Subject: Air-driven rehabilitation glove, right hand, size M

We supply accessories to a large maker of finger trainers, who reopens our price every year. They want a powered glove that closes and opens the weak hand of a stroke patient, at home or in a clinic. We expect 30,000 a year in this size and hand. Our aim is a cost below €18, with room to bring it down each year.

Their pump unit is fixed. It has five separate lines, one per digit, at +100 kPa and -60 kPa, with relief at 120 kPa. Its nozzles are 4.6 mm across and 6 mm long, in a row at 0, 8.5 and 20.5 mm to each side of the middle. The socket is 66 by 14.2 mm, with a keyway 2.7 mm wide and 1.6 mm deep, 10.5 mm off the middle. A connector can latch behind its rim, 16.2 mm above the socket's floor. The unit stands on the table, at least 1 m of hose away from the wrist.

The hand is about 80 mm across the knuckles and 190 mm long. Summed over its joints, each long finger should bend at least 180°, the little finger 110° and the thumb 90°. A stroke takes 2 s. The closing hand should hold a cup or ball, 0.1 kg at each fingertip; it opens empty. We need 100,000 strokes.

The arm should carry no more than 200 g, not counting hose that lies on the table. With the hand open, nothing on a finger may stand more than 25 mm above the skin. Nothing hard may touch the skin, and skin materials must pass ISO 10993-5 and -10. A helper must get the glove onto a clenched hand within two minutes. Any one hose will be tugged with 25 N at the connector.

We cut and sew, print, machine and mould plastics, and assemble. Nearby suppliers do rubber, blow moulding, castings, sheet metal, springs, extrusions, electronics and fasteners.

**Design reasoning**

**What 0.1 kg at a fingertip asks**

The hardest case is a long finger held level with the palm up. The pad of its tip is about 91.3 mm from the first bending axis, so the payload asks 0.1 × 9.81 × 0.0913 = 0.090 N m there. The glove's own moving parts add roughly 0.007 N m. The little finger and thumb are shorter, at 53 mm and 0.052 N m. Pressure is fixed at 100 kPa, so area and lever have to supply the torque within 25 mm above the skin.

**Pushing only where the hand bends**

A small air cylinder over each joint is the first alternative. The joint may lie 26 mm below the pusher's axis, so 60° draws it out by 26 × 1.05 = 27 mm. A cylinder is longer than its stroke, and with joints some 33 mm apart it leaves no room for mounts. One corrugated tube along the whole finger also pushes where the bones are stiff, and needs tying down all the way.

I choose short bellows over the joints, with rigid blocks between them and the glove's cloth underneath as the tension member. Long fingers get three, for 60 + 70 + 70 = 200°. The little finger gets 60 + 70 = 130° and the thumb 45 + 60 = 105°. That makes thirteen bellows on five lines.

**Diameter against height**

The bellows are 15.5 mm outside with a 7.8 mm bore. On the mean diameter of 11.65 mm, 100 kPa pushes with 10.7 N. The axis is 10 mm above the cloth and 11 mm above its middle, which gives 0.117 N m. The knuckles' axes are skewed to the chains, which leaves 0.109 N m on the index finger (22°) and 0.098 N m on the little finger (33°).

A 12 mm bellows with the same bore and lever gives 7.7 N and 0.085 N m, which is too little. An 18 mm one with the same gap to the cloth stands just over 25 mm above the skin. At 15.5 mm the worst height is 22.7 mm, counting cloth, foot and lining.

**Folds that must open and close**

Suction gives only 0.06 × 107 = 6.4 N, so the folds mustn't fight it much. They are blown open at a pitch of 2.8 mm and fitted closed: 28 mm becomes 15 mm on the short bellows, and about 34 mm becomes 19 or 24 mm on the end ones. They help the closing at first, and on a hand they pass their free length in mid stroke. With the digit straight they resist suction with about 3 N, which leaves about 3 N for opening.

TPU suits repeated folding and bonds well. Walls are 0.4 to 0.65 mm. The bellows come from a blow moulder, and one short size fills eight of the thirteen places.

**Blocks clamped through the cloth**

Solid, the eighteen blocks would have about 59 cm³ and weigh some 62 g, nearly a third of the mass limit, and such thick sections mould badly. Each is therefore a hollow ABS frame, 13 mm wide and 17 mm high, closed on one flank and open on the other.

A foot inside the glove sends two snap legs through the cloth into the block, and squeezes the cloth from 2 to 1.3 mm. A key between the legs takes the push: 12.8 N at 120 kPa plus some 3 N from the folds. On 8 mm² of key that is 2 MPa. Screws would need a tool inside every finger. Soft linings cover the feet and the joints between them.

**The air stays out of the blocks**

Air could run through the blocks, but then every block is a pressure part, and a leak shows only in a finished glove. Instead, each digit has a separate string: nipple, bellows, air links and end plug, bonded with polyurethane adhesive and leak-tested on its own. Each fitting has a 6.8 mm waist that snaps sideways through a 6.2 mm throat in a rib. The rib takes push and pull. A string can be snapped out for repair.

**Getting it onto a clenched hand**

A closed glove has to be pulled over bent fingers. This one leaves the palm open. Each finger has a 40 mm pocket at its tip and a band behind it, and straps and cuff close with hook tape. The tape is sewn to the glove's outside, hooks outward. The cloth is knit-faced on both sides, so the straps and the cuff's flap hold on it with their soft inner faces. Hooks on the straps would touch the skin wherever a helper missed the glove, and hooks on the flap would do so on a thicker wrist.

The back with all four fingers is one cut of knit-faced neoprene, so no seam crosses a finger's tension path. Two straps pass through the finger webs to the palm, and hold the back and its first blocks down on the knuckles. They are 10 mm wide in the web, and each has a 15 mm sewn lap with two bar tacks.

**Five hoses and one tug**

Silicone hose of 7 × 4 mm comes as a 1.3 m ribbon, parted at both ends. It runs unbroken through a holder on the back of the hand, which saves ten joints. A ferrule in each inlet block squeezes the hose onto its barb.

Starting vented, one long finger's line needs about 30 to 40 cm³ of free air in 2 s. Through the 2.2 mm barb bore that is 4 to 5 m/s, so the glove hardly throttles it.

In the plug, a 4 × 1.5 O-ring seals on each nozzle with (1.5 - 1.15) / 1.5 = 23% squeeze. The lines push the plug out with 5 × 16.6 mm² × 0.12 MPa = 10 N, which two latch arms hold. Three ribs clamp each hose, and four screws let the housing open for refitting.

**What 30,000 a year pays for**

Finger feet, blocks and fittings run to between 150,000 and 300,000 a year each, so injection moulds pay. ABS is cheap, snaps well and bonds to the necks. Three block types and two finger feet serve every digit. Moulding asks for draft, even walls, and spigots and O-ring glands without a parting line across them. Cloth is die-cut, and the linings come from offcuts.

**Order of work**

1. Cut the cloth. Sew on the cuff and the orange backs.
2. Push the feet through and bond the linings while the fingers lie open.
3. Sew on the pockets, bands, hook tape and straps.
4. Press the blocks onto their feet. Bond and stake the holder's base.
5. Snap in the tested strings, each with its ferrule hung on the barb.
6. Push the hoses on, lay them in the holder and screw its cover down.
7. Fit the plug and cycle each line.

**Against the brief**

- Bend: the layout gives 200°, 130° and 105° against 180°, 110° and 90°. To be tested on hands. A full fist may draw a bellows out by 24 to 27 mm, where its push falls to between 4 and 8 N, though the lever about the real joint is longer.
- Payload of 0.1 kg: missed as long as the first bellows of a long finger has no side guide. Pressure alone gives 0.109 N m at the index base against 0.097 N m for payload and glove. The finger's own weight and stiffness come on top, so this is to be tested. If the bellows bows at 9 N, only 9 × 0.011 × cos 22° = 0.092 N m is left, which misses.
- Opening empty: missed for a strongly clenched hand, which some 3 N per bellows may not open, and to be tested on a relaxed one, which it suits. Suction and height are fixed, so I ask the buyer how tight a hand it must open.
- Stroke of 2 s: to be tested with the pump unit.
- 100,000 strokes: to be tested on bellows samples before tooling.
- Mass of 200 g: to be weighed. Estimates run from 165 to 186 g with the plug and a short length of ribbon. The other 1.1 m of ribbon weighs about 164 g; most of it lies on the table, but what hangs from the wrist counts too. Above 186 g there is room for 14 g, or some 9 cm of ribbon, so the hanging length has to be settled before release.
- Height: met, 10 + 7.75 + 1.3 + 1.6 + 2 = 22.7 mm against 25 mm with the hand open.
- Nothing hard on the skin: met for the plastic pieces, since cloth covers every foot, and for the hooks once the glove is closed, since they face outward under the straps and the flap. Until then a clenched hand's bare fingertips may touch them, so the pockets go on first. A strap laid short or a thicker wrist leaves hooks bare on the outside, where they may catch on clothes. This is to be tried on. ISO 10993: to be tested on cloth, tape and thread.
- Hand size and two-minute fitting: to be tested.
- Socket: met on its given sizes. The plug is 65.4 by 13.8 mm in 66 by 14.2 mm, its key 2.4 by 1.3 mm in 2.7 by 1.6 mm, and its catches sit at 16 mm under the rim at 16.2 mm. Hose length: met, 1.3 m less about 0.1 m on the hand leaves 1.2 m behind the holder, against 1 m.
- Tug of 25 N: to be tested; the clamp is meant for about 30 N. The latch arms then carry 25 + 10 = 35 N with the air's push, mostly on one arm if an outer hose is pulled; their strength is still to be worked out.
- €18: not costed, which must be done before release. Shared parts, snaps and offcut linings serve it; the many sewn pieces work against it.

One weakness is left: if a stiff finger is held fully straight, its bellows may bow sideways at about 9 to 11 N. That limits the push in a stall, and under the payload. The first bellows of each long finger needs a side guide at mid length. Still to be worked out is a shape that lets the folds draw out by up to 27 mm, lets the string snap in from the side and adds at most 25 - 22.7 = 2.3 mm of height. The model that follows doesn't have it.

To be done next:

1. Load a guided bellows sample. Holds up release.
2. Try the fastenings on. Holds up release.
3. Get the buyer's answer on clenched hands. Holds up release.
4. Weigh a glove and settle how much ribbon may hang from the wrist. Holds up release.
5. Cost the glove against €18. Holds up release.

design.py (build123d, millimetres) builds the pieces and their assembly, and ends with product, the parts list, where each made piece names the folder of its shop programs. Its other words: bodies: what moves as one, the first standing still; joins: how the copies of a body hold; joints: a tree, each at 0 in the pose drawn; springs: their two ends; cables: drawn only; order: each copy with the way it comes from, and how far; show: about six seconds of the product at work; stands: false if it is held, hung or bolted down; mounted: what a wall, door or bench holds; slings: cloth or cord fast to two bodies; limbs: a latch, tab or flap that bends as part of its piece; yearly: how many are made in a year; spec: the ratings, loads, sizes and flows of such a product; drives: what moves each axis; tools: tool points with their payload. Part 1 of 2:

FILE: design.py
"""Pneumatic hand rehabilitation glove, right hand, size M: thirteen bellows on five air lines."""

import functools
import math

from build123d import *


# ---------------------------------------------------------------- cloth
CLOTH = 2  # neoprene, knit-faced on both sides, so that hooks hold on either
HOOK = 1  # hook tape, sewn to the glove's outside with its hooks outward
CUFF_Z = 44  # the cuff's edge above the floor; all heights below count from that edge
WRIST_Z = 22
SEAM_Z = 100

# Facets of the hand, from the thumb's side of the palm round the back to the other side: how far each is rolled from
# facing the front, its reach from the hand's axis at the wrist and at the knuckle seam, and the radius to the next.
HAND = {
    "flap": (-180, 25, 39, 26),
    "ball": (-150, 26.5, 54, 18),
    "thumb side": (-105, 32.5, 63, 9),
    "thumb": (-59, 31.5, 43.5, 12),
    "web": (-36, 27.5, 30.5, 16),
    "index": (-18, 26.5, 21.2, 16),
    "middle": (6, 25, 21, 12),
    "ring": (22, 23.4, 26, 12),
    "little": (45, 30, 38.5, 9),
    "edge": (95, 33, 57, 10),
    "heel": (140, 28, 45, 12),
    "palm": (180, 22, 16, 0),
}
KNUCKLE_R = 8
FLANK_R, EDGE_R = 9, 5
# Each digit: the slope of its back, where its chain starts (x, z), its lean, and the cloth's length from there.
DIGITS = {
    "index": (0.04, -14.5, 96, -9.5, 123),
    "middle": (0, 9, 100.5, -1.7, 129),
    "ring": (0, 35.5, 92, 0, 125),
    "little": (0.075, 50.5, 92.5, 13, 94),
    "thumb": (None, -42, 60.5, -26, 89),
}
FINGERS = ("index", "middle", "ring", "little")
LONG = FINGERS[:3]
FINGER_W = 24
SEAM_HEIGHTS = (93, 102, 102, 94, 95.5)  # at the five knuckle bends, from the index finger's flank on
WEBS = ((49.5, 45), (42.5, 51), (44, 45))  # where each web leaves the finger on its left and on its right
FLANK_W, FLANK_L, EDGE_L = 8, 36, 50.5
THUMB_SEAM = 22
TONGUE_W, TONGUE_FROM = 15, 4  # the thumb's back runs on under its inlet block
POCKET_INSET = 0.5
POCKET_L, POCKET_SLOPE, THUMB_SLOPE = 40, 14, 24
POCKET_DROP = 2  # room for the pad over the nail
BAND_L, SLIT = 17, 3
STUD_HOLE = 3
FLAP_LAP, UNDER_LAP, FLAP_R = 21, 8, 8
PALM_EDGE, THENAR_Z, HEEL_Z = 3, (70, 66, 56), 86  # the open palm's edges
HEEL_LOBE = ((22, 80), (3, 68), (4, 42))  # x and z round the heel of the hand, where the web straps hook on
THENAR_LAP = 10.5  # the thumb's side reaches this far across, to take the hook patch under the palm strap
BINDING_H, BINDING_T = 7, 0.45
SLEEVE_SLOPE = 10
STRAP_W, STRAP_NECK, STRAP_R = 28, 20, 5
BACK_STRAP = (-22.5, 26, -15, 80, 32, 62)  # its end's x and z, its lean, the length to its fold, the fold's slant and turn
PALM_STRAP = (0, 24, -29, 76, 0, 80)
STRAP_SEWN = (-4, -17)  # how deep under the thumb's back the strap is sewn on
PALM_TAIL = ((-5, 12.8), (-2, 9.3), (2, 7.5), (6, 7.4), (10, 9))
LAP_EDGE = ((-12, -7), (-8, -9.5), (-3, -8.5), (2, -5), (7, -6), (10, -8.5))  # the wavy edge of the web's lap, from the strap's fold
LAP_BACK = 5
# Two straps pass between the fingers and down the palm, and hold the back with its four first blocks down on the knuckles.
# Each: the knuckle bend that it is sewn under and how high, then its hooked end's x, z and lean
WEB_STRAPS = {"index": (1, 142, 11, 38, -10), "little": (3, 131, 25.5, 47, 8)}
WEB_STRAP_W, WEB_NECK, WEB_R, WEB_PATCH_W, WEB_PATCH_FROM = 14, 10, 8, 11, 4
WEB_LAP, WEB_FOLD_R, TACK_L = 15, 4.5, 12  # the sewn end folds toward the wrist, lies flat under the back, and has a bar tack across each end of that lap
STITCH_D, STITCH_INSET, ZIGZAG_W, ZIGZAG_PITCH = 0.4, 1.6, 2.4, 3.6
ZIGZAGS = {0: (-3, 4), 1: (-4, 3), 2: (-4, 4)}  # stitches left and right of each knuckle bend
PATCH_W, PATCH_L, PATCH_FROM = 15, 26, 9

# ---------------------------------------------------------------- chains
AXIS_H = 10  # the bellows' axis above the cloth
# Fitted length, folds, and the wall at crest and root
SHORT, MEDIUM, LONG_END = (15, 10, 0.4, 0.55), (19, 12, 0.45, 0.6), (24, 12, 0.5, 0.65)
BELLOWS_D = 15.5
# The bellows are blown open, without a core, and fitted closed, so that they pass their free length in mid stroke.
# A fist on a hand draws them out by 27, 24 and 24: at 1 bar they then still push with 6, 8 and 4 N, and strain their folds by under 20%
FREE_PITCH, CREST_R, ROOT_R = 2.8, 0.3, 0.18  # the radii are those inside a closed fold
BORE_D, NECK_D, NECK_L = 7.8, 9, 4
BLOCK_W, BLOCK_H, CROWN, BLOCK_R, ROOF_EDGE = 13, 17, 4, 3, 3.3
INLET_L, BLOCK_L, CAP_L, CAP_FOOT_L, CAP_R = 20, 18, 8.8, 9.6, 1.2
WALL, FLANK_T, FLOOR, SILL_H, CEILING, VAULT_R = 1.2, 1, 2.1, 3.8, 15.2, 4.2
# Each fitting snaps by its rigid waist into a rib of its block, and bears on that rib both ways along the digit
RIB_T, RIB_PLAY, WAIST_D, SEAT_D, THROAT = 1.3, 0.1, 6.8, 6.9, 6.2
COLLAR_D, COLLAR_L, COLLAR_WALL = 15, 2.6, 3.2
FERRULE_D, FERRULE_BORE, FERRULE_L = 9.2, 6.9, 3.6  # shut in behind the collar, it squeezes the hose onto the barb's cone by a sixth of its wall
# A half ring on the closed flank centres the ferrule, and its shoulder holds it while the hose is pushed through
NEST_D, NEST_L, NEST_PLAY, STOP_D, STOP_T, STOP_REACH = 9.4, 0.9, 0.3, 7.8, 1, 2.4
DRAFT = 1
SPIGOT_D, SPIGOT_BORE, WAIST_BORE, FLANGE_T, CROWNING = 8, 5.7, 4.5, 1.1, 0.15  # each neck is stretched 0.2 and bonded over 3.5 of its length
# A foot's two snap legs pass through cloth and floor, and catch on the block's sills when it is pressed on.
# They only hold it down; a key between them takes the bellows' push. Where the two sills' faces lie along each block
CATCHES = {"inlet": (11.2, 17.8), "block": (1.1, 16.9), "cap": (1.1, 7.7)}
LEG_W, LEG_T, LEG_PLAY, LEG_BARB, LEG_HEAD = 8, 1.1, 0.1, 0.45, 1.1
LEG_TIP_T, LEG_ROOM = 0.9, 0.25  # a leg tapers toward its barbed head, which passes the floor's window with room behind it
FOOT_KEY_T, FOOT_KEY_ROOT, FOOT_KEY_H = 1, 1.6, 1
FOOT_W, FOOT_T, FOOT_R, FOOT_TOE, END_FOOT_L, SQUEEZE = 12, 1.6, 4, 0.8, 16, 0.7
SLOT_W, SLOT_R = 3, 0.8  # in the cloth
LINING_W, LINING_END_W, LINING_R, PAD_LAP = 20, 15, 5.5, 1.6  # soft linings cover the feet and the joints between them, and lap each foot all round

# ---------------------------------------------------------------- hoses, holder and plug
HOSE_D, HOSE_BORE = 7, 4
BARB_D, STEM_D, BARB_TIP, BARB_L, BARB_BORE = 4.8, 4.1, 3.6, 8, 2.2  # for 7 x 4 hose
HOLDER_L, HOLDER_W, HOLDER_R = 77, 37, 15.5
HOLDER_X, HOLDER_Z, HOLDER_LEAN = 17.5, 31, 4
BASE_H, LID_H, HOLDER_WALL, LID_R, PANEL_INSET, PANEL_DEPTH = 11, 3.5, 1.6, 1.8, 2.6, 0.3
HOSE_H = BASE_H - HOSE_D / 2
HOLDER_FOOT_L, HOLDER_FOOT_W, HOLDER_FOOT_Y, HOLDER_STUD_X, HOLDER_STUD_Y = 24, 14, 1.5, 8.5, 4
# The holder's foot has studs through cloth and floor, staked in the open tray; their shoulders set the cloth's squeeze
STUD_D, SHOULDER_D, FLOOR_HOLE, HEAD_D, HEAD_H = 2.5, 3.4, 2.65, 4, 0.7
SCREWS = ((-29, -10), (29, -10), (6.5, 12))
DRIVER_HOLE = 4  # in the cloth under the front screw; it folds away from the other two
BOSS_H, BOSS_D, SCREW_SEAT, POST_D, PILOT_D, LIP_H = 7, 7.2, 5.5, 4.8, 1.7, 1.5
FAN_Y, CRADLE_INSET, GRIP = -15.5, 9, 0.8  # the cover's lip dents each hose by GRIP, going in and coming out
# Each hose: its place in the ribbon, the radius and angle of its turn in the holder, and points of its free run.
HOSES = {
    "thumb": (-2, 18, -86, ((-31, -42, 40), (-44, -29, 43))),
    "index": (-1, 30, -35, ((-11.5, -33, 74),)),
    "middle": (0, 140, -9, ((14.5, -30, 74),)),
    "ring": (1, 30, 17, ((41, -21.5, 70),)),
    "little": (2, 17, 43, ((58.5, -13, 60),)),
}
RIBBON_DROP, RIBBON_SKEW, RIBBON_R, RIBBON_RUN = 41, 2.7, 21, 78  # the ribbon is cut 1.3 m long, and drawn with 1.1 m of that left out
PORTS = {"thumb": -20.5, "index": -8.5, "middle": 0, "ring": 8.5, "little": 20.5}  # the hood's four screws stand in the wide gaps
FAN_FROM, FAN_TO = 23, 49  # the ribbon is parted and fans out to the ports
PLUG_W, PLUG_H, PLUG_T, GATE_FLAT = 51, 10, 6, 0.4  # the flat keeps the gate's stub off the hood
# The pump unit's five nozzles are 4.6 across and go 6 deep: each squeezes an O-ring 4 x 1.5 by 23%
NOZZLE_L, PORT_D, PORT_L, GLAND_D, GLAND_L = 6, 4.8, 4.6, 6.9, 2.1
HOOD_L, HOOD_WALL, HOOD_PLAY, NOSE_T, LEAD_IN = 30, 1.8, 0.1, 2, 1
NOSE_HOLE = 5.8  # keeps the O-ring in, and leaves the body's port alone to guide the nozzle
KEY_X, KEY_W, KEY_H, KEY_L = 10.5, 2.4, 1.3, 10
HOOD_NOSE = -PLUG_T - NOSE_T
HOOD_W, HOOD_H = (size + 2 * (HOOD_PLAY + HOOD_WALL) for size in (PLUG_W, PLUG_H))
HOOD_END = HOOD_NOSE + HOOD_L
# Hood and cover close on the hoses with three ribs. The first pinches each hose behind its barb and holds the body forward;
# the other two dent it by 0.5 all round, and take a tug of 30 N on any one hose. Each rib: where it starts, its thickness and its holes
CLAMP_RIBS = ((HOOD_PLAY, 1.4, 6.4), (9, 1.2, 6), (HOOD_END - HOOD_WALL, HOOD_WALL, 6))
PLUG_SCREW_X, PLUG_SCREW_ROWS = 14.5, (5.2, 15.2)  # a pair between each two ribs keeps the seam shut against the hoses
PLUG_SCREWS = [(side * PLUG_SCREW_X, y) for y in PLUG_SCREW_ROWS for side in (-1, 1)]
PLUG_SEAT, PLUG_POST, POST_SPIGOT = -4.9, -3.3, 0.6
# The five lines push the plug out with 10 N: two arms catch behind the socket's rim, and let go at 10 N on each
ARM_W, ARM_T, ARM_L, ARM_GAP, ARM_ROOT = 10, 2.3, 24, 3, 3
CATCH_AT, CATCH_H, CATCH_RAMP = 13, 0.9, 4

STANDING = (Align.CENTER, Align.CENTER, Align.MIN)
HANGING = (Align.CENTER, Align.CENTER, Align.MAX)


def tan(degrees):
    return math.tan(math.radians(degrees))


def spot(place, x=0, y=0, z=0):
    return (place * Pos(x, y, z)).position


# ---------------------------------------------------------------- flat cloth, wrapped round the hand
def facet(roll, reach, slope=0):
    out = Vector(math.sin(math.radians(roll)), -math.cos(math.radians(roll)), 0)
    return Plane(out * reach + Vector(0, 0, SEAM_Z), x_dir=Vector(0, 0, 1).cross(out), z_dir=out - Vector(0, 0, slope))


def standing_on(plane, x, z, lean):
    """A frame on a facet at x, z: its Z points outward, and its Y leans as seen from the front."""
    n = plane.z_dir
    origin = Vector(x, (n.dot(plane.origin) - n.X * x - n.Z * z) / n.Y, z)
    along = Vector(tan(lean), -(n.X * tan(lean) + n.Z) / n.Y, 1).normalized()
    return Plane(origin, x_dir=along.cross(n), z_dir=n).location


# The cloth is limp and takes its shape from the hand; it is drawn and made rolled to that shape
class Wrap:
    """A flat pattern that lies with its outer face in a row of facets, and rolls round the edge between each two."""

    def __init__(self, facets, radii, thickness=CLOTH):
        self.thickness, self.places, self.bends = thickness, [facets[0].offset(-thickness / 2).location], []
        for a, b, outer in zip(facets, facets[1:], radii):
            along, r = a.z_dir.cross(b.z_dir).normalized(), outer - thickness / 2
            across, start = along.cross(a.z_dir), a.offset(-outer).origin
            centre = start + across * ((b.offset(-outer).origin - start).dot(b.z_dir) / across.dot(b.z_dir))
            axle, angle = Plane(centre, x_dir=across, z_dir=a.z_dir).location, a.z_dir.get_angle(b.z_dir)
            flat, width = self.places[-1].inverse() * axle * Pos(0, 0, r), r * math.radians(angle)
            self.bends.append((flat, axle, r, angle, width))
            self.places.append(axle * Rot(0, angle, 0) * Pos(-width, 0, r) * flat.inverse())

    def flat(self, k, place, x=0, y=0):
        """Where a point of a frame on facet k lies in the pattern."""
        p = spot(self.places[k].inverse() * place, x, y)
        return Vector(p.X, p.Y)

    def level(self, k, share, z, beyond=0):
        """Where the pattern reaches height z, at a share of bend k, or beyond its start (-) or end (+)."""
        flat, axle, r, angle, width = self.bends[k]
        line = Plane(axle * Rot(0, share * angle, 0) * Pos(beyond, 0, r))
        p = spot(flat, share * width + beyond, (z - line.origin.Z) / line.y_dir.Z)
        return Vector(p.X, p.Y)

    def placed(self, point, lift=0):
        """Where a point of the pattern lies on the hand, lift outside the middle of the cloth."""
        for (flat, axle, r, _, width), place in zip(self.bends, self.places):
            u, v, _ = spot(flat.inverse(), point.X, point.Y)
            if u < width:
                return spot(place, point.X, point.Y, lift) if u < 0 else spot(axle * Rot(0, math.degrees(u / r), 0), 0, v, r + lift)
        return spot(self.places[-1], point.X, point.Y, lift)

    def cut_line(self, k, share):
        line = Plane(self.bends[k][0] * Pos(share * self.bends[k][4], 0, 0))
        return Plane(line.origin, x_dir=line.y_dir, z_dir=line.x_dir)

    def rolled(self, k, face):
        flat, axle, r, angle, _ = self.bends[k]
        t, edges = self.thickness / 2, (flat.inverse() * face).outer_wire().order_edges()
        rows = [[e @ (i / 8) for i in range(9)] for e in edges]
        rims = [Wire([Edge.make_spline([(h * math.tan(p.X / r - math.radians(angle / 2)), p.Y, h) for p in row], parameters=list(range(9))) for row in rows]) for h in (r / 4, r + 2 * t)]
        roll = Plane.XZ.offset(-500)
        tube = Solid.make_cylinder(r + t, 1000, roll).cut(Solid.make_cylinder(r - t, 1000, roll))
        return (axle * Rot(0, angle / 2, 0) * (tube & Solid.make_loft(rims, ruled=True))).solid()

    def laid(self, pattern):
        """The pattern as it lies on the hand."""
        def parted(faces, line):
            sides = [part for f in faces for part in f.split(line, Keep.ALL)]
            return [[f for f in sides if (line.to_local_coords(f.center()).Z > 0) == side] for side in (False, True)]

        def flats(k, faces):
            return [self.places[k] * Solid.extrude(Pos(0, 0, -self.thickness / 2) * f, (0, 0, self.thickness)) for f in faces]

        rest, solids = pattern.faces(), []
        for k in range(len(self.bends)):
            before, rest = parted(rest, self.cut_line(k, 0))
            inside, rest = parted(rest, self.cut_line(k, 1))
            solids += flats(k, before) + [self.rolled(k, f) for f in inside]
        solids += flats(-1, rest)
        return solids[0].fuse(*solids[1:], tol=1e-4) if solids[1:] else solids[0]


SIDES = list(HAND)
FACETS = {name: facet(roll, seam, (seam - wrist) / (SEAM_Z - WRIST_Z)) for name, (roll, wrist, seam, _) in HAND.items()}
RADII = [row[3] for row in HAND.values()]
BACKS = {d: facet(HAND[d][0], HAND[d][2], DIGITS[d][0]) for d in FINGERS} | {"thumb": FACETS["thumb"]}
CHAIN = {d: standing_on(BACKS[d], *DIGITS[d][1:4]) for d in DIGITS}
HOLDER = standing_on(FACETS["ring"], HOLDER_X, HOLDER_Z, HOLDER_LEAN)
INDEX_FLANK = Plane(CHAIN["index"] * Pos(-FINGER_W / 2 - 0.5, 0, -FLANK_R) * Rot(0, -70, 0) * Pos(0, 0, FLANK_R))
LITTLE_FLANK = facet(HAND["edge"][0], HAND["edge"][2] + 1.5, 0.43)
HAND_WRAP = Wrap(list(FACETS.values()), RADII)
CUFF_WRAP = Wrap([facet(roll, wrist) for roll, wrist, _, _ in HAND.values()], RADII)
KNUCKLE_WRAP = Wrap([INDEX_FLANK, *(BACKS[d] for d in FINGERS), LITTLE_FLANK], [FLANK_R, KNUCKLE_R, KNUCKLE_R, KNUCKLE_R, EDGE_R])

AT = {name: SIDES.index(name) for name in SIDES}


def strap_on(side, x, z, lean, length, slant, turn):
    """A strap that is hooked onto a facet: the frame at its free end, the frame of its fold, and its wrap."""
    end = standing_on(FACETS[side].offset(HOOK + CLOTH), x, z, lean)
    fold = end * Pos(0, length, 0) * Rot(0, 0, slant)
    return end, fold, Wrap([Plane(end), Plane(fold * Rot(-turn, 0, 0))], [STRAP_R])


STRAP, STRAP_FOLD, STRAP_WRAP = strap_on("web", *BACK_STRAP)
PALM, PALM_FOLD, PALM_WRAP = strap_on("flap", *PALM_STRAP)
LAP_WRAP = Wrap([Plane(place).offset(CLOTH) for place in (STRAP, STRAP_FOLD * Rot(-BACK_STRAP[5], 0, 0))], [STRAP_R + CLOTH])


def web_strap_on(bend, height, x, z, lean):
    """A strap from a finger web to the palm: frames at its hooked end, in the web and on its lap under the back, and its wrap."""
    _, axle, _, angle, _ = KNUCKLE_WRAP.bends[bend]
    ridge = Plane(axle * Rot(0, angle / 2, 0))
    under = KNUCKLE_WRAP.placed(KNUCKLE_WRAP.level(bend, 0.5, height), -CLOTH / 2 - WEB_NECK / 8 * tan(angle / 2))
    end, web = standing_on(FACETS["palm"].offset(HOOK + CLOTH), x, z, lean), Plane(under, x_dir=-ridge.x_dir, z_dir=ridge.y_dir)
    lap = web.location * Rot(-90, 0, 0) * Pos(0, WEB_FOLD_R, 0)
    return end, web.location, lap, Wrap([Plane(end), web, Plane(lap)], [WEB_R, WEB_FOLD_R])


WEB_ENDS = {name: web_strap_on(*row) for name, row in WEB_STRAPS.items()}
FLAP = standing_on(facet(*HAND["flap"][:2]), 0, WRIST_Z / 2, 0)


def segments(digit):
    """Each bellows of a digit: where it starts along the chain, its length, its folds and its walls."""
    sizes = (SHORT, SHORT, LONG_END) if digit in LONG else (SHORT, MEDIUM)
    return [(INLET_L + k * (SHORT[0] + BLOCK_L), *size) for k, size in enumerate(sizes)]


def cap_at(digit):
    return sum(segments(digit)[-1][:2])


def middle(kind):
    """Where a foot's key lies along its block."""
    return sum(CATCHES[kind]) / 2


def span(kind):
    """How far apart the sills are that a foot catches on."""
    return CATCHES[kind][1] - CATCHES[kind][0]


LINING_L, END_LINING_L = SHORT[0] + BLOCK_L, BLOCK_L / 2 + LONG_END[0] + CATCHES["cap"][1] + FOOT_TOE + PAD_LAP
HOLDER_STUDS = [(i * HOLDER_STUD_X, HOLDER_FOOT_Y + k * HOLDER_STUD_Y) for i in (-1, 1) for k in (-1, 1)]


# ---------------------------------------------------------------- cloth: the flat patterns
def knuckle_seam():
    return [KNUCKLE_WRAP.level(k, 1, z) for k, z in enumerate(SEAM_HEIGHTS)]


def on_finger(k, x, y):
    """Where a point of a finger's back lies in the knuckles' pattern."""
    return KNUCKLE_WRAP.flat(k + 1, CHAIN[FINGERS[k]], x, y)


def web_edge(k):
    half, (a, b) = FINGER_W / 2, WEBS[k]
    p, q = on_finger(k, half, a), on_finger(k + 1, -half, b)
    return Spline(p, q, tangents=(on_finger(k, half, a - 1) - p, on_finger(k + 1, -half, b + 1) - q), tangent_scalars=(1.8, 1.8), mode=Mode.PRIVATE)


def digit_edge(digit, left, right, on=Vector):
    """Up one edge of a digit from left, round its tip, and down the other to right."""
    half, tip = FINGER_W / 2, DIGITS[digit][4]
    sides = [Line(on(x, y), on(x, tip - half), mode=Mode.PRIVATE) for x, y in ((-half, left), (half, right))]
    return [*sides, ThreePointArc(on(-half, tip - half), on(0, tip), on(half, tip - half), mode=Mode.PRIVATE)]


def foot_slots(digit):
    """The openings in a digit's back: a window for each end foot, and a slot for each leg and key of the others."""
    with BuildSketch() as slots:
        with Locations((0, middle("inlet")), (0, cap_at(digit) + middle("cap"))):
            RectangleRounded(LEG_W, span("cap"), SLOT_R)
        with Locations(*((0, start + length + middle("block")) for start, length, *_ in segments(digit)[:-1])):
            with GridLocations(0, (span("block") - SLOT_W) / 2, 1, 3):
                RectangleRounded(LEG_W, SLOT_W, SLOT_R)
    return slots.sketch


def back_pattern():
    """The orange back in one cut, from the knuckle seam to the four fingertips."""
    wrap, half, on = KNUCKLE_WRAP, FINGER_W / 2, on_finger
    starts, ends = [FLANK_L] + [b for _, b in WEBS], [a for a, _ in WEBS] + [EDGE_L]
    with BuildSketch() as pattern:
        with BuildLine():
            left, right = wrap.level(0, 0, SEAM_HEIGHTS[0], -FLANK_W), wrap.level(4, 1, SEAM_HEIGHTS[4], FLANK_W)
            Polyline(left, *knuckle_seam(), right)
            Spline(left, wrap.level(0, 0, SEAM_Z + 12), on(0, -half, starts[0]), tangents=(on(0, 0, 1) - on(0, 0, 0),) * 2)
            Spline(right, wrap.level(4, 1, SEAM_Z + 12), on(3, half, ends[-1]), tangents=(on(3, 0, 1) - on(3, 0, 0),) * 2)
            for k, digit in enumerate(FINGERS):
                add(digit_edge(digit, starts[k], ends[k], functools.partial(on, k)))
            add([web_edge(k) for k in range(len(WEBS))])
        make_face()
        for k, digit in enumerate(FINGERS):
            add(Plane(on(k, 0, 0), x_dir=on(k, 1, 0) - on(k, 0, 0), z_dir=(0, 0, 1)) * foot_slots(digit), mode=Mode.SUBTRACT)
    return pattern.sketch


def thumb_seam(on=Vector):
    """The edge between the thumb's back and the hand panel, round the tongue that takes the inlet block's foot."""
    half, r = FINGER_W / 2, TONGUE_W / 2
    sides = [Polyline(on(side * half, THUMB_SEAM), on(side * r, THUMB_SEAM - 1), on(side * r, TONGUE_FROM + r), mode=Mode.PRIVATE) for side in (-1, 1)]
    return [*sides, ThreePointArc(on(-r, TONGUE_FROM + r), on(0, TONGUE_FROM), on(r, TONGUE_FROM + r), mode=Mode.PRIVATE)]


def thumb_back_pattern():
    with BuildSketch() as pattern:
        with BuildLine():
            add([*thumb_seam(), *digit_edge("thumb", THUMB_SEAM, THUMB_SEAM)])
        make_face()
        add(foot_slots("thumb"), mode=Mode.SUBTRACT)
    return pattern.sketch


def hand_pattern():
    wrap, last = HAND_WRAP, len(HAND_WRAP.bends) - 1
    thumb = lambda x, y: wrap.flat(AT["thumb"], CHAIN["thumb"], x, y)
    corners = [KNUCKLE_WRAP.placed(p) for p in knuckle_seam()[:-1]]
    seam = [*(wrap.flat(AT[side], Pos(p)) for side, p in zip(("index", *FINGERS[1:]), corners)), wrap.level(AT["little"], 1, SEAM_HEIGHTS[-1])]
    with BuildSketch() as pattern:
        with BuildLine():
            wrist = [wrap.level(0, 0, WRIST_Z, -THENAR_LAP), *(wrap.level(k, share, WRIST_Z) for k in range(last + 1) for share in (0, 1)), wrap.level(last, 1, WRIST_Z, PALM_EDGE)]
            Spline(*wrist)
            top = [thumb(-FINGER_W / 2, THUMB_SEAM), thumb(FINGER_W / 2, THUMB_SEAM), *seam, wrap.level(AT["little"], 1, SEAM_HEIGHTS[4], 4)]
            add(thumb_seam(thumb))
            Polyline(*top[1:])
            lap = wrap.level(0, 0, THENAR_Z[2], -THENAR_LAP)
            Spline(top[0], wrap.level(1, 0, THENAR_Z[0]), wrap.level(0, 0, THENAR_Z[1]), lap, tangents=(wrap.level(1, 0, THENAR_Z[0]) - top[0], wrist[0] - lap))
            Line(lap, wrist[0])
            Spline(top[-1], wrap.level(last - 1, 1, HEEL_Z), *(wrap.flat(-1, standing_on(FACETS["palm"], x, z, 0)) for x, z in HEEL_LOBE), wrist[-1])
        make_face()
        with Locations(*(wrap.flat(AT["ring"], HOLDER, *stud) for stud in HOLDER_STUDS)):
            Circle(STUD_HOLE / 2, mode=Mode.SUBTRACT)
        with Locations(wrap.flat(AT["ring"], HOLDER, *SCREWS[-1])):
            Circle(DRIVER_HOLE / 2, mode=Mode.SUBTRACT)
    return pattern.sketch


def cuff_pattern():
    wrap = CUFF_WRAP
    start, end = wrap.flat(0, FLAP, -FLAP_LAP), wrap.flat(-1, FLAP, UNDER_LAP)
    with BuildSketch() as pattern:
        with Locations((start + end) / 2):
            Rectangle((end - start).length, WRIST_Z)
        fillet(pattern.vertices().sort_by_distance(start)[:2], FLAP_R)
    return pattern.sketch


def strap_pattern(wrap, end, fold, neck, tail):
    half = STRAP_W / 2
    on = lambda x, y: wrap.flat(0, end, x, y)
    with BuildSketch() as pattern:
        with BuildLine():
            ThreePointArc(on(-half, half), on(0, 0), on(half, half))
            for side, point in zip((-1, 1), (tail[0], tail[-1])):
                Spline(on(side * half, half), on(side * half, PATCH_FROM + PATCH_L), wrap.flat(0, fold, side * neck / 2, -STRAP_R), point)
            Spline(*tail)
        make_face()
    return pattern.sketch


def thumb_strap_pattern():
    over, thumb = Plane(STRAP_WRAP.places[1]), Plane(CHAIN["thumb"])
    ends = [over.intersect(Axis(spot(CHAIN["thumb"], FINGER_W / 2 - POCKET_INSET, 0, z), thumb.y_dir)) for z in STRAP_SEWN]
    return strap_pattern(STRAP_WRAP, STRAP, STRAP_FOLD, STRAP_NECK / math.cos(math.radians(BACK_STRAP[4])), [STRAP_WRAP.flat(1, Pos(p)) for p in ends])


def palm_strap_pattern():
    over = PALM_FOLD * Rot(-PALM_STRAP[5], 0, 0)
    return strap_pattern(PALM_WRAP, PALM, PALM_FOLD, STRAP_NECK, [PALM_WRAP.flat(1, over, x, y) for x, y in PALM_TAIL])


def thumb_web_pattern():
    over = STRAP_FOLD * Rot(-BACK_STRAP[5], 0, 0)
    edge = [LAP_WRAP.flat(0, STRAP_FOLD, x, y) for x, y in LAP_EDGE]
    with BuildSketch() as pattern:
        with BuildLine():
            Spline(*edge)
            Polyline(edge[0], *(LAP_WRAP.flat(1, over, LAP_EDGE[k][0], LAP_BACK) for k in (0, -1)), edge[-1])
        make_face()
    return pattern.sketch


def web_strap_pattern(name):
    """Cut curved, so that it lies flat on the palm and narrows to pass between two fingers; its lap lies beyond the second fold."""
    (end, web, lap, wrap), half = WEB_ENDS[name], WEB_STRAP_W / 2
    low, high, under = (functools.partial(wrap.flat, k, place) for k, place in enumerate((end, web, lap)))
    with BuildSketch() as pattern:
        with BuildLine():
            ThreePointArc(low(-half, half), low(0, 0), low(half, half))
            for side in (-1, 1):
                patch, neck = low(side * half, WEB_PATCH_FROM + PATCH_L), high(side * WEB_NECK / 2, -2 * WEB_FOLD_R)
                Line(low(side * half, half), patch)
                Spline(patch, neck, tangents=(low(0, 1) - low(0, 0), high(0, 1) - high(0, 0)))
            Polyline(high(-WEB_NECK / 2, -2 * WEB_FOLD_R), under(-WEB_NECK / 2, WEB_LAP), under(WEB_NECK / 2, WEB_LAP), high(WEB_NECK / 2, -2 * WEB_FOLD_R))
        make_face()
    return pattern.sketch


def patch_pattern(width=PATCH_W):
    with BuildSketch() as pattern:
        RectangleRounded(width, PATCH_L, 2)
    return pattern.sketch


def lining_pattern():
    """From the middle of one foot to the middle of the next."""
    with BuildSketch() as pattern:
        RectangleRounded(LINING_W, LINING_L, SLOT_R, align=(Align.CENTER, Align.MIN))
    return pattern.sketch


def end_lining_pattern():
    """From the middle of one foot to beyond an end foot."""
    with BuildSketch() as pattern:
        Polygon((-LINING_W / 2, 0), (LINING_W / 2, 0), (LINING_END_W / 2, END_LINING_L), (-LINING_END_W / 2, END_LINING_L), align=None)
        fillet(pattern.vertices().group_by(Axis.Y)[-1], LINING_R)
        fillet(pattern.vertices().group_by(Axis.Y)[0], SLOT_R)
    return pattern.sketch


def holder_foot_outline(lap=0):
    with BuildSketch() as outline:
        with Locations((0, HOLDER_FOOT_Y)):
            RectangleRounded(HOLDER_FOOT_L + 2 * lap, HOLDER_FOOT_W + 2 * lap, 3 + lap)
    return outline.sketch


def loop_wrap(depth, slope=0):
    """A U of cloth under a digit: two flanks and a bottom that is depth under the back at y = 0."""
    half = FINGER_W / 2 - POCKET_INSET
    flanks = [Plane((side * half, 0, 0), x_dir=(0, 0, -side), z_dir=(side, 0, 0)) for side in (1, -1)]
    return Wrap([flanks[0], Plane((0, 0, -depth), x_dir=(-1, 0, 0), z_dir=(0, tan(slope), -1)), flanks[1]], [half - 1.1] * 2)


def loop_pattern(wrap, length, slit=0):
    half = FINGER_W / 2 - POCKET_INSET
    rim = lambda k, y: wrap.flat(k, Location(), half * (1 - k), y)

    def edge(y):
        for k in (0, 1):
            flat, axle, r, angle, width = wrap.bends[k]
            for share in (0, 0.5, 1):
                line = Plane(axle * Rot(0, share * angle, 0) * Pos(0, 0, r))
                p = spot(flat, share * width, (y - line.origin.Y) / line.y_dir.Y)
                yield Vector(p.X, p.Y)

    with BuildSketch() as pattern:
        with BuildLine():
            Spline(rim(0, -length), *edge(-length), rim(2, -length))
            front = list(edge(0))
            if slit:
                middle = (list(edge(-slit))[2] + list(edge(-slit))[3]) / 2
                Polyline(rim(0, -length), rim(0, 0), front[0])
                ThreePointArc(front[0], middle, front[-1])
                Polyline(front[-1], rim(2, 0), rim(2, -length))
            else:
                Spline(rim(0, 0), *front, rim(2, 0))
                Line(rim(0, -length), rim(0, 0))
                Line(rim(2, -length), rim(2, 0))
        make_face()
    return pattern.sketch


def pocket_depth(slope):
    r = FINGER_W / 2 - POCKET_INSET
    return r / math.cos(math.radians(slope)) + (POCKET_L - FINGER_W / 2) * tan(slope)


BAND_WRAP, SLEEVE_WRAP = loop_wrap(pocket_depth(POCKET_SLOPE) + POCKET_DROP), loop_wrap(pocket_depth(THUMB_SLOPE), SLEEVE_SLOPE)


def band_pattern():
    return loop_pattern(BAND_WRAP, BAND_L, SLIT)


def sleeve_pattern():
    return loop_pattern(SLEEVE_WRAP, DIGITS["thumb"][4] - POCKET_L - THUMB_SEAM)


# ---------------------------------------------------------------- cloth: the pieces
def wrapped(wrap, pattern):
    with BuildPart() as part:
        add(wrap.laid(pattern))
    return part.part


def flat_cloth(pattern, thickness=CLOTH):
    with BuildPart() as part:
        extrude(pattern, amount=thickness, dir=(0, 0, -1))
    return part.part


def make_hand_panel():
    return wrapped(HAND_WRAP, hand_pattern())


def make_cuff():
    return wrapped(CUFF_WRAP, cuff_pattern())


def make_back_panel():
    return wrapped(KNUCKLE_WRAP, back_pattern())


def make_thumb_panel():
    return flat_cloth(thumb_back_pattern())


def finger_pad(slope, drop, r, rise=0):
    """A fingertip's palm side: round in section, its nose drop under the origin, getting deeper toward -Y."""
    long = 2 * POCKET_L
    with BuildPart() as pad:
        with BuildSketch(Plane.XY.rotated((slope, 0, 0)).moved(Pos(0, 0, -drop))):
            with BuildLine():
                Polyline((0, r), (0, -long), (r, -long), (r, 0))
                RadiusArc((r, 0), (0, r), -r)
            make_face()
        revolve(axis=Axis((0, 0, -drop), (0, 1, tan(slope))), revolution_arc=180)
        extrude(pad.faces().filter_by(Plane.XY.rotated((slope, 0, 0))), amount=long / 2)
        split(bisect_by=Plane.XY.offset(rise), keep=Keep.BOTTOM)
    return pad.part


def pocket(slope, drop=0):
    r = FINGER_W / 2 - POCKET_INSET
    with BuildPart() as part:
        add(finger_pad(slope, drop, r))
        add(finger_pad(slope, drop, r - CLOTH, 1), mode=Mode.SUBTRACT)
        split(bisect_by=Plane.XZ.offset(POCKET_L - FINGER_W / 2), keep=Keep.BOTTOM)
    return part.part


def make_finger_pocket():
    return pocket(POCKET_SLOPE, POCKET_DROP)


def make_thumb_pocket():
    return pocket(THUMB_SLOPE)


def make_finger_band():
    return wrapped(BAND_WRAP, band_pattern())


def make_thumb_sleeve():
    return wrapped(SLEEVE_WRAP, sleeve_pattern())


def make_thumb_strap():
    return wrapped(STRAP_WRAP, thumb_strap_pattern())


def make_palm_strap():
    return wrapped(PALM_WRAP, palm_strap_pattern())


def make_thumb_web():
    return wrapped(LAP_WRAP, thumb_web_pattern())


def make_index_strap():
    return wrapped(WEB_ENDS["index"][-1], web_strap_pattern("index"))


def make_little_strap():
    return wrapped(WEB_ENDS["little"][-1], web_strap_pattern("little"))


def make_middle_lining():
    return flat_cloth(lining_pattern())


def make_end_lining():
    return flat_cloth(end_lining_pattern())


def make_holder_pad():
    return flat_cloth(holder_foot_outline(PAD_LAP))


def make_cuff_binding():
    """Elastic tape, folded over the cuff's edge."""
    half, ends = CLOTH / 2, [spot(FLAP, x, -WRIST_Z / 2, z) for x, z in ((FLAP_R - FLAP_LAP, -CLOTH / 2), (UNDER_LAP, -CLOTH * 1.5 - HOOK))]
    with BuildPart() as part:
        with BuildLine() as edge:
            last = ends[0]
            for k in range(len(CUFF_WRAP.bends)):
                arc = [CUFF_WRAP.placed(CUFF_WRAP.level(k, share, 0)) for share in (0, 0.5, 1)]
                Line(last, arc[0])
                last = ThreePointArc(*arc) @ 1
            Line(last, ends[1])
        with BuildSketch(Plane(ends[0], x_dir=(0, 1, 0), z_dir=(1, 0, 0))) as section:
            with Locations((0, -BINDING_T)):
                Rectangle(CLOTH + 2 * BINDING_T, BINDING_H + BINDING_T, align=(Align.CENTER, Align.MIN))
            fillet(section.vertices().group_by(Axis.Y)[0], half)
            Rectangle(CLOTH, BINDING_H, align=(Align.CENTER, Align.MIN), mode=Mode.SUBTRACT)
        sweep(path=edge.wire())
    return part.part


def make_hook_patch():
    return flat_cloth(patch_pattern(), HOOK)


def make_strap_patch():
    return flat_cloth(patch_pattern(WEB_PATCH_W), HOOK)


# ---------------------------------------------------------------- bellows and their fittings, along Z
def bellows_body(length, folds, crest_wall, root_wall, inside=False):
    """All within a fitted bellows' outside, or its inside. The folds run from z = 0 to length, each crest and root a round loop."""
    first = CREST_R + crest_wall
    pitch, crests, roots = (length - 2 * first) / (folds - 1), BELLOWS_D / 2 - first, NECK_D / 2 + ROOT_R
    crest, root, neck, end = (CREST_R, ROOT_R + root_wall, BORE_D / 2, NECK_L + 1) if inside else (first, ROOT_R, NECK_D / 2, NECK_L)
    step = Vector(roots - crests, pitch / 2)
    flank = step.normalized().rotate(Axis.Z, -math.degrees(math.acos((crest + root) / step.length)))

    def turn(k):
        """Three points of a crest (k even) or a root."""
        centre, r = Vector(roots if k % 2 else crests, first + k * pitch / 2), -root if k % 2 else crest
        before, after = (flank if inner else Vector(0, 1) for inner in (k > 0, k < 2 * folds - 2))
        return centre + (r * before.X, -abs(r) * before.Y), centre + (r, 0), centre + (r * after.X, abs(r) * after.Y)

    turns = [turn(k) for k in range(2 * folds - 1)]
    start = [(0, -end), (neck, -end), (neck, root_wall * inside)]
    with BuildPart() as body:
        with BuildSketch(Plane.XZ) as section:
            with BuildLine():
                Polyline(turns[-1][-1], *((r, length - z) for r, z in reversed(start)), *start, turns[0][0])
                for points in turns:
                    ThreePointArc(*points)
                for a, b in zip(turns, turns[1:]):
                    Line(a[-1], b[0])
            make_face()
            fillet(section.vertices().filter_by(lambda v: abs(v.X - neck) < 0.01 and -0.01 < v.Y < length + 0.01), root)
        revolve(axis=Axis.Z)
    return body.part


def bellows(*size):
    with BuildPart() as part:
        add(bellows_body(*size))
        add(bellows_body(*size, inside=True), mode=Mode.SUBTRACT)
    return part.part


def make_short_bellows():
    return bellows(*SHORT)


def make_medium_bellows():
    return bellows(*MEDIUM)


def make_long_bellows():
    return bellows(*LONG_END)


def spigot():
    """A bonded spigot's outline, from its bore and lead-in at z = 0 to its root."""
    r = SPIGOT_D / 2
    return [(SPIGOT_BORE / 2, 0), (r - 0.35, 0), (r - 0.04, 0.5), (r, NECK_L)]


def flange(z, r_before, r_after):
    """The outline of a flange from z on, as wide as a neck."""
    return [(r_before, z), (NECK_D / 2, z), (NECK_D / 2, z + FLANGE_T), (r_after, z + FLANGE_T)]


def barb(z):
    """A barb's outline for the hose, from its shoulder at z upward."""
    return [(STEM_D / 2, z), (STEM_D / 2, z + BARB_L / 2), (BARB_D / 2, z + BARB_L / 2), (STEM_D / 2 + 0.05, z + BARB_L - 0.3), (BARB_TIP / 2, z + BARB_L)]


def turned(*outline):
    with BuildPart() as part:
        with BuildSketch(Plane.XZ):
            Polygon(*outline, align=None)
        revolve(axis=Axis.Z)
    return part.part


WAIST_L = RIB_T + 2 * RIB_PLAY
# Where each fitting's waist starts, from the face of its block at which the bellows begins
WAISTS = {"inlet": NECK_L + FLANGE_T, "block": (BLOCK_L - WAIST_L) / 2, "cap": NECK_L}
NIPPLE_HEAD = WAISTS["inlet"] + WAIST_L
BARB_AT = NIPPLE_HEAD + FLANGE_T + CROWNING  # the hose stops on the flange


def spigot_bore(z, r):
    """A spigot's bore, from where it has narrowed to r at z back toward its mouth."""
    return [(r, z), (SPIGOT_BORE / 2 - 0.06, z - 1.2)]


def make_air_link():
    r, waist = SPIGOT_D / 2, WAISTS["block"]
    half = [(WAIST_BORE / 2, BLOCK_L / 2), *spigot_bore(waist - 0.3, WAIST_BORE / 2 + 0.02), *spigot()[:-1], *flange(NECK_L, r, r), *flange(waist - FLANGE_T, r, WAIST_D / 2)]
    return turned(*half, *((x, BLOCK_L - z) for x, z in reversed(half[1:])))


def make_end_plug():
    head = WAISTS["cap"] + WAIST_L
    return turned((0, head - 0.2), (WAIST_BORE / 2, head - 0.2), *spigot_bore(NECK_L - 0.5, WAIST_BORE / 2 + 0.02), *spigot(), (WAIST_D / 2, NECK_L), *flange(head, WAIST_D / 2, 0)[:-1], (0, head + FLANGE_T + CROWNING))


def make_inlet_nipple():
    bore, waist, head = BARB_BORE / 2, WAIST_D / 2, NIPPLE_HEAD
    inside = [(bore + 0.04, BARB_AT + BARB_L), (bore - 0.04, head), (WAIST_BORE / 2, head - 0.2), *spigot_bore(WAISTS["inlet"] - 0.3, WAIST_BORE / 2 + 0.02)]
    return turned(*inside, *spigot()[:-1], *flange(NECK_L, SPIGOT_D / 2, waist), *flange(head, waist, 0)[:-1], *barb(BARB_AT))


def make_hose_ferrule():
    """The hose comes in at z = 0, where the bore is widest."""
    r, bore, lean = FERRULE_D / 2, FERRULE_BORE / 2, FERRULE_L * tan(DRAFT / 2)
    return turned((bore + 0.3, 0), (r - lean, 0), (r, FERRULE_L), (bore, FERRULE_L), (bore + lean, 0.5))


# ---------------------------------------------------------------- blocks: X across the digit, Y along it, Z up from the cloth
def block_section():
    half, lift = BLOCK_W / 2, BLOCK_W / 2 * tan(DRAFT / 2)
    with BuildSketch() as section:
        with BuildLine():
            Polyline((half, BLOCK_H - CROWN), (half, lift), (0, 0), (-half, lift), (-half, BLOCK_H - CROWN))
            ThreePointArc((-half, BLOCK_H - CROWN), (0, BLOCK_H), (half, BLOCK_H - CROWN))
        make_face()
        fillet(section.vertices().filter_by(lambda v: v.Y > BLOCK_H / 2), BLOCK_R)
    return section.sketch


def block_room(start, end, top_end=None, low=FLOOR):
    """A hollow of a block, vaulted under the roof and open on the +X flank."""
    back = -BLOCK_W / 2 + FLANK_T
    with BuildPart() as room:
        with BuildSketch(Plane.YZ.offset(back)) as outline:
            Polygon((start, low), (end, low), (top_end or end, BLOCK_H), (start, BLOCK_H), align=None)
            fillet(outline.vertices().group_by(Axis.Y)[0], 0.3)
        extrude(amount=BLOCK_W, taper=-DRAFT / 2)
        with BuildSketch(Plane.XZ) as vault:
            Polygon((back, 0), (BLOCK_W, 0), (BLOCK_W, BLOCK_H), (ROOF_EDGE, BLOCK_H), (ROOF_EDGE, CEILING + 0.1), (back, CEILING), align=None)
            fillet(vault.vertices().group_by(Axis.X)[0].sort_by(Axis.Y)[-1], VAULT_R)
        extrude(amount=2 * INLET_L, both=True, mode=Mode.INTERSECT)
    return room.part


def rib_at(kind):
    """Where a block's rib starts along it."""
    return INLET_L - WAISTS[kind] - WAIST_L + RIB_PLAY if kind == "inlet" else WAISTS[kind] + RIB_PLAY


def keyhole(start, end):
    """The seat for a fitting's waist, with its throat and lead-in."""
    mouth = SEAT_D / 2 + 0.9
    with BuildPart() as slot:
        with BuildSketch(Plane.XZ.offset(-start)):
            with Locations((0, AXIS_H)):
                Circle(SEAT_D / 2)
                Polygon((0, -THROAT / 2), (2.3, -THROAT / 2), (BLOCK_W / 2 + 1, -mouth), (BLOCK_W / 2 + 1, mouth), (2.3, THROAT / 2), (0, THROAT / 2), align=None)
        extrude(amount=start - end)
    return slot.part


def seat(kind):
    return keyhole(rib_at(kind) - 0.5, rib_at(kind) + RIB_T + 0.5)


def block_holes(kind, below=0.1):
    """A window through the floor for each leg, with room for it to spring aside, and a blind slot for the key."""
    (rear, front), wide = CATCHES[kind], LEG_TIP_T + LEG_PLAY + LEG_BARB + LEG_ROOM
    with BuildPart() as holes:
        for y, length, top in ((rear + wide / 2, wide, SILL_H + 0.4), (front - wide / 2, wide, SILL_H + 0.4), (middle(kind), FOOT_KEY_T + LEG_PLAY, FOOT_KEY_H + 2 * LEG_PLAY)):
            with BuildSketch(Plane.XY.offset(top)):
                with Locations((0, y)):
                    Rectangle(LEG_W + 2 * LEG_PLAY, length)
            extrude(amount=-top - below, taper=-DRAFT / 2)
    return holes.part


def floor_rooms(kind):
    """A hollow on each side of the rib, down to the floor."""
    (rear, front), rib = CATCHES[kind], rib_at(kind)
    return [block_room(rear + 2 * LEG_PLAY, rib), block_room(rib + RIB_T, front - 2 * LEG_PLAY)]


def sill_rooms(kind, start, *end):
    """The way over the sill at each end."""
    rear, front = CATCHES[kind]
    return [block_room(start, rear + WALL, low=SILL_H), block_room(front - WALL, *end, low=SILL_H)]


def middle_rooms():
    return [*floor_rooms("block"), *sill_rooms("block", -1, BLOCK_L + 1)]


def make_middle_block():
    with BuildPart() as part:
        extrude(Plane.XZ * block_section(), amount=-BLOCK_L)
        add([*middle_rooms(), seat("block"), block_holes("block")], mode=Mode.SUBTRACT)
    return part.part


def ferrule_seat():
    """A nest for the ferrule's front end and a shoulder round the hose, open toward the +X flank."""
    shoulder, root, flare = COLLAR_WALL + FERRULE_L + NEST_PLAY, -BLOCK_W / 2, BLOCK_W * tan(3 * DRAFT)
    with BuildPart() as part:
        with BuildSketch(Plane.YZ.offset(root)):
            with Locations((shoulder - NEST_L, 0)):
                Rectangle(NEST_L + STOP_T, BLOCK_H, align=Align.MIN)
        extrude(amount=STOP_REACH - root, taper=DRAFT / 2)
        for d, end in ((NEST_D, shoulder), (STOP_D, INLET_L)):
            with BuildSketch(Plane.XZ.offset(-end).rotated((0, 0, DRAFT / 2))):
                with Locations((0, AXIS_H)):
                    Circle(d / 2)
                    Polygon((0, -d / 2), (BLOCK_W, -d / 2 - flare), (BLOCK_W, d / 2 + flare), (0, d / 2), align=None)
            extrude(amount=end, mode=Mode.SUBTRACT)
    return part.part


def inlet_rooms():
    sill = CATCHES["inlet"][0] - WALL
    return [block_room(COLLAR_WALL, sill) - ferrule_seat(), *floor_rooms("inlet"), *sill_rooms("inlet", sill - 1, INLET_L + 1)]


def collar_bore():
    r = HOSE_D / 2 + 0.15
    return Pos(0, 0, AXIS_H) * Rot(-90, 0, 0) * turned((0, 0), (r + 0.5, 0), (r + 0.04, 0.5), (r, 2 * COLLAR_L), (0, 2 * COLLAR_L))


def make_inlet_block():
    with BuildPart() as part:
        extrude(Plane.XZ.offset(-COLLAR_L / 2) * block_section(), amount=COLLAR_L / 2 - INLET_L)
        with BuildSketch() as ring:
            with Locations((0, COLLAR_L / 2)):
                Rectangle(COLLAR_D / 2, COLLAR_L, align=(Align.MIN, Align.CENTER))
            fillet(ring.vertices().group_by(Axis.X)[-1], COLLAR_L / 2 - 0.1)
        add(Pos(0, 0, AXIS_H) * Solid.revolve(ring.face(), 360, Axis.Y))
        add([*inlet_rooms(), collar_bore(), seat("inlet"), block_holes("inlet")], mode=Mode.SUBTRACT)
    return part.part


def cap_end(z):
    """The tip cap's sloping end at height z."""
    return CAP_FOOT_L + (CAP_L - CAP_FOOT_L) * z / BLOCK_H


def cap_rooms():
    return [*floor_rooms("cap"), *sill_rooms("cap", -1, cap_end(SILL_H) - FLANK_T, cap_end(BLOCK_H) - WALL)]


def make_tip_cap():
    """Nothing of it, or of its foot above the cloth, lies under the folds."""
    with BuildPart() as part:
        extrude(Plane.XZ * block_section(), amount=-CAP_FOOT_L)
        with BuildSketch(Plane.YZ):
            Polygon((0, 0), (CAP_FOOT_L, 0), (CAP_L, BLOCK_H), (0, BLOCK_H), align=None)
        extrude(amount=BLOCK_W, both=True, mode=Mode.INTERSECT)
        fillet(part.faces().sort_by(Axis.Y)[-1].edges().filter_by(lambda e: e.center().Z > 1), CAP_R)
        add([*cap_rooms(), seat("cap"), block_holes("cap")], mode=Mode.SUBTRACT)
    return part.part


FOOT_TOP = SQUEEZE - CLOTH


def foot_plate(outline):
    """A plate inside the cloth, smooth toward the skin, under a floor that stands on z = 0."""
    with BuildPart() as plate:
        extrude(Pos(0, 0, FOOT_TOP) * outline, amount=-FOOT_T, taper=DRAFT)
        fillet(plate.edges().group_by(Axis.Z)[0], 0.8)
    return plate.part

def snap_foot(kind, length):
    """Its key is at y = 0, and its plate runs back by length from its toe."""
    face, key, lean = span(kind) / 2 - LEG_PLAY, FOOT_KEY_T / 2, (SILL_H + LEG_HEAD - FOOT_TOP) * tan(DRAFT / 2)
    back, tip, top, root = face - LEG_TIP_T, face + LEG_PLAY + LEG_BARB, SILL_H + LEG_HEAD, FOOT_TOP - 0.2
    with BuildSketch() as outline:
        with Locations((0, span(kind) / 2 + FOOT_TOE - length / 2)):
            RectangleRounded(FOOT_W, length, FOOT_R)
    with BuildPart() as part:
        with BuildSketch(Plane.YZ) as side:
            Polygon((0, root), (face + 0.35, root), (face + 0.35, FOOT_TOP), (face, FOOT_TOP), (face, SILL_H), (tip, SILL_H), (tip - 0.01, SILL_H + 0.2), (face, top),
                    (back + 0.3, top), (back, top - 0.4), (face - LEG_T - lean, FOOT_TOP), (FOOT_KEY_ROOT / 2, FOOT_TOP), (key, -2 * LEG_PLAY), (key - 0.01, FOOT_KEY_H - 0.3),
                    (key - 0.2, FOOT_KEY_H), (0, FOOT_KEY_H), align=None)
            fillet(side.vertices().filter_by(lambda v: abs(v.Y - FOOT_TOP) < 0.01 and v.X < face + 0.01), 0.3)
            mirror(about=Plane.YZ)
        extrude(amount=LEG_W, both=True)
        with BuildSketch(Plane.XZ):
            Polygon((0, root), (LEG_W / 2, root), (LEG_W / 2 - lean, top - 0.6), (LEG_W / 2 - 0.5, top), (0, top), align=None)
            mirror(about=Plane.YZ)
        extrude(amount=length, both=True, mode=Mode.INTERSECT)
        add(foot_plate(outline.sketch))
    return part.part


def make_anchor_foot():
    return snap_foot("block", span("block") + 2 * FOOT_TOE)


def make_end_foot():
    return snap_foot("cap", END_FOOT_L)


def make_holder_foot(staked=True):
    """With its studs staked over the holder's floor, or as moulded."""
    r, head, shoulder, floor = STUD_D / 2, HEAD_D / 2, SHOULDER_D / 2, HOLDER_WALL
    proud = HEAD_H * (r * r + r * head + head * head) / (3 * r * r)
    end = [(head, floor), (r, floor + HEAD_H), (0, floor + HEAD_H)] if staked else [(r - 0.02, floor + proud - 0.2), (r - 0.3, floor + proud + 0.1), (0, floor + proud + 0.1)]
    with BuildPart() as part:
        add(foot_plate(holder_foot_outline()))
        with Locations(*HOLDER_STUDS):
            add(turned((0, FOOT_TOP), (shoulder + 0.02, FOOT_TOP), (shoulder, 0), (r + 0.02, 0), (r, floor), *end))
    return part.part


def stud_holes():
    """Through the holder's floor, each with a lead-in from below."""
    r, top = FLOOR_HOLE / 2, HOLDER_WALL + 0.1
    return [Pos(x, y, 0) * turned((0, -0.1), (r + 0.2, -0.1), (r + 0.02, 0.3), (r, top), (0, top)) for x, y in HOLDER_STUDS]


# ---------------------------------------------------------------- hose holder: X across the wrist, Y toward the fingers
def holder_outline(inset=0):
    x, y = HOLDER_L / 2 - HOLDER_R, HOLDER_R - HOLDER_W / 2
    rise = HOLDER_W / 2 - y - HOLDER_R
    reach = (x * x + rise * rise) / (2 * rise)
    r, way = HOLDER_R - inset, Vector(x, reach - rise).normalized()
    with BuildSketch() as outline:
        with BuildLine():
            rear, blend = Vector(x, y - r), Vector(x, y) + way * r
            Line((-x, y - r), rear)
            for side in (1, -1):
                ThreePointArc((side * x, y - r), (side * (x + r), y), (side * blend.X, blend.Y))
            ThreePointArc(blend, (0, HOLDER_W / 2 - inset), (-blend.X, blend.Y))
        make_face()
    return outline.sketch


def channel(digit):
    """A hose's way through the holder: a turn out of the ribbon, then straight to the wall."""
    place, radius, angle, _ = HOSES[digit]
    turn = JernArc((place * HOSE_D, FAN_Y), (0, 1), radius, -angle, mode=Mode.PRIVATE)
    ray = Edge.make_line(turn @ 1, turn @ 1 + (turn % 1) * HOLDER_L)
    out = holder_outline().wire().closest_points(ray)[0]
    return Wire([turn.edge(), Edge.make_line(turn @ 1, out)])


def crossings(inset):
    """A frame at each place where a hose crosses the holder's front outline, so far inside it."""
    rim = holder_outline(inset).wire()
    for digit in DIGITS:
        way = channel(digit).trim(0.25, 1)
        share = way.param_at_point(way.closest_points(rim)[0])
        yield Plane(way @ share + Vector(0, 0, HOSE_H), x_dir=(way % share).cross(Vector(0, 0, 1)), z_dir=(0, 0, 1)).location


def notch(width, length):
    """A drafted U for hoses that lie side by side, its origin on their middle."""
    r, top = HOSE_D / 2 + 0.05, HOSE_D
    with BuildPart() as part:
        with BuildSketch(Plane.XZ) as u:
            half = width / 2 + 0.05
            Polygon((-half + r * tan(DRAFT), -r), (half - r * tan(DRAFT), -r), (half + top * tan(DRAFT), top), (-half - top * tan(DRAFT), top), align=None)
            fillet(u.vertices().group_by(Axis.Y)[0], r - 0.1)
        extrude(amount=length / 2, both=True)
    return part.part


def cradle():
    with BuildPart() as part:
        with BuildSketch(Plane.XY.offset(HOLDER_WALL - HOSE_H)):
            Rectangle(HOSE_D + 2, 1.2)
        extrude(amount=HOSE_H - HOLDER_WALL - 1, taper=DRAFT / 2)
        add(notch(HOSE_D, 4), mode=Mode.SUBTRACT)
    return part.part


RIBBON_W = len(DIGITS) * HOSE_D


def holder_tray():
    with BuildPart() as tray:
        with BuildSketch(Plane.XY.offset(BASE_H)):
            add(holder_outline(HOLDER_WALL))
        extrude(amount=HOLDER_WALL - BASE_H, taper=DRAFT)
    return tray.part


def holder_notches():
    return [*(place * notch(HOSE_D, 14) for place in crossings(0)), Pos(0, -HOLDER_W / 2, HOSE_H) * notch(RIBBON_W, 6)]


def make_holder_base():
    with BuildPart() as part:
        with BuildSketch(Plane.XY.offset(BASE_H)):
            add(holder_outline())
        extrude(amount=-BASE_H, taper=DRAFT)
        fillet(part.edges().group_by(Axis.Z)[0], 1.2)
        add([holder_tray(), *holder_notches()], mode=Mode.SUBTRACT)
        # a cradle on each hose's way
        add([place * cradle() for place in crossings(CRADLE_INSET)])
        with Locations(*((x, y, 1) for x, y in SCREWS)):
            Cone(BOSS_D / 2 + 0.1, BOSS_D / 2, BOSS_H - 1, align=STANDING)
        with Locations(*SCREWS):
            Cone(2.4, 2.3, SCREW_SEAT, align=STANDING, mode=Mode.SUBTRACT)
            Cylinder(1.25, BOSS_H, align=STANDING, mode=Mode.SUBTRACT)
        add(stud_holes(), mode=Mode.SUBTRACT)
    return part.part


def make_holder_cover():
    """Its underside's rim is z = 0."""
    with BuildPart() as part:
        extrude(holder_outline(), amount=LID_H, taper=2 * DRAFT)
        fillet(part.edges().group_by(Axis.Z)[-1], LID_R)
        extrude(Pos(0, 0, LID_H) * holder_outline(PANEL_INSET), amount=-PANEL_DEPTH, mode=Mode.SUBTRACT)
        extrude(holder_outline(HOLDER_WALL + 0.15), amount=-LIP_H, taper=DRAFT)
        extrude(Pos(0, 0, -LIP_H) * holder_outline(HOLDER_WALL + 1.3), amount=LIP_H + LID_H - PANEL_DEPTH - HOLDER_WALL, taper=DRAFT, mode=Mode.SUBTRACT)
        for place in crossings(HOLDER_WALL):
            with Locations(Pos(0, 0, -BASE_H) * place):
                Cylinder(HOSE_D / 2 - GRIP, 9, rotation=(90, 0, 0), mode=Mode.SUBTRACT)
        with BuildSketch(Plane.XZ.offset(HOLDER_W / 2)):
            with Locations((0, HOSE_H - BASE_H)):
                SlotOverall(RIBBON_W - 2 * GRIP, HOSE_D - 2 * GRIP)
        extrude(amount=-5, mode=Mode.SUBTRACT)
        post = BASE_H - BOSS_H + LID_H - PANEL_DEPTH - HOLDER_WALL
        with Locations(*((x, y, BOSS_H - BASE_H) for x, y in SCREWS)):
            Cone(POST_D / 2, POST_D / 2 + 0.1, post, align=STANDING)
            Cylinder(PILOT_D / 2, post + 0.3, align=STANDING, mode=Mode.SUBTRACT)
    return part.part


def make_screw():
    """TAPPING 2.2x6.5"""
    with BuildPart() as part:
        add(turned((0, -6.5), (0.2, -6.5), (1.1, -4.75), (1.1, 0), (2.1, 0), (2.1, 1.05), (1.4, 1.8), (0, 1.8)))
        with Locations((0, 0, 1.8)):
            Box(2.2, 0.5, 1, align=HANGING, mode=Mode.SUBTRACT)
            Box(0.5, 2.2, 1, align=HANGING, mode=Mode.SUBTRACT)
    return part.part


# ---------------------------------------------------------------- hoses and plug
RIBBON_Y = -HOLDER_W / 2 - RIBBON_DROP
RIBBON_TURNS = {d: spot(HOLDER, row[0] * HOSE_D, RIBBON_Y + row[0] * RIBBON_SKEW, HOSE_H) for d, row in HOSES.items()}
ACROSS = RIBBON_TURNS["ring"] - RIBBON_TURNS["middle"]
PLUG = Location(RIBBON_TURNS["middle"] + Vector(0, RIBBON_RUN, 0)) * Plane((0, 0, 0), x_dir=(ACROSS.X, 0, ACROSS.Z), z_dir=(ACROSS.Z, 0, -ACROSS.X)).location
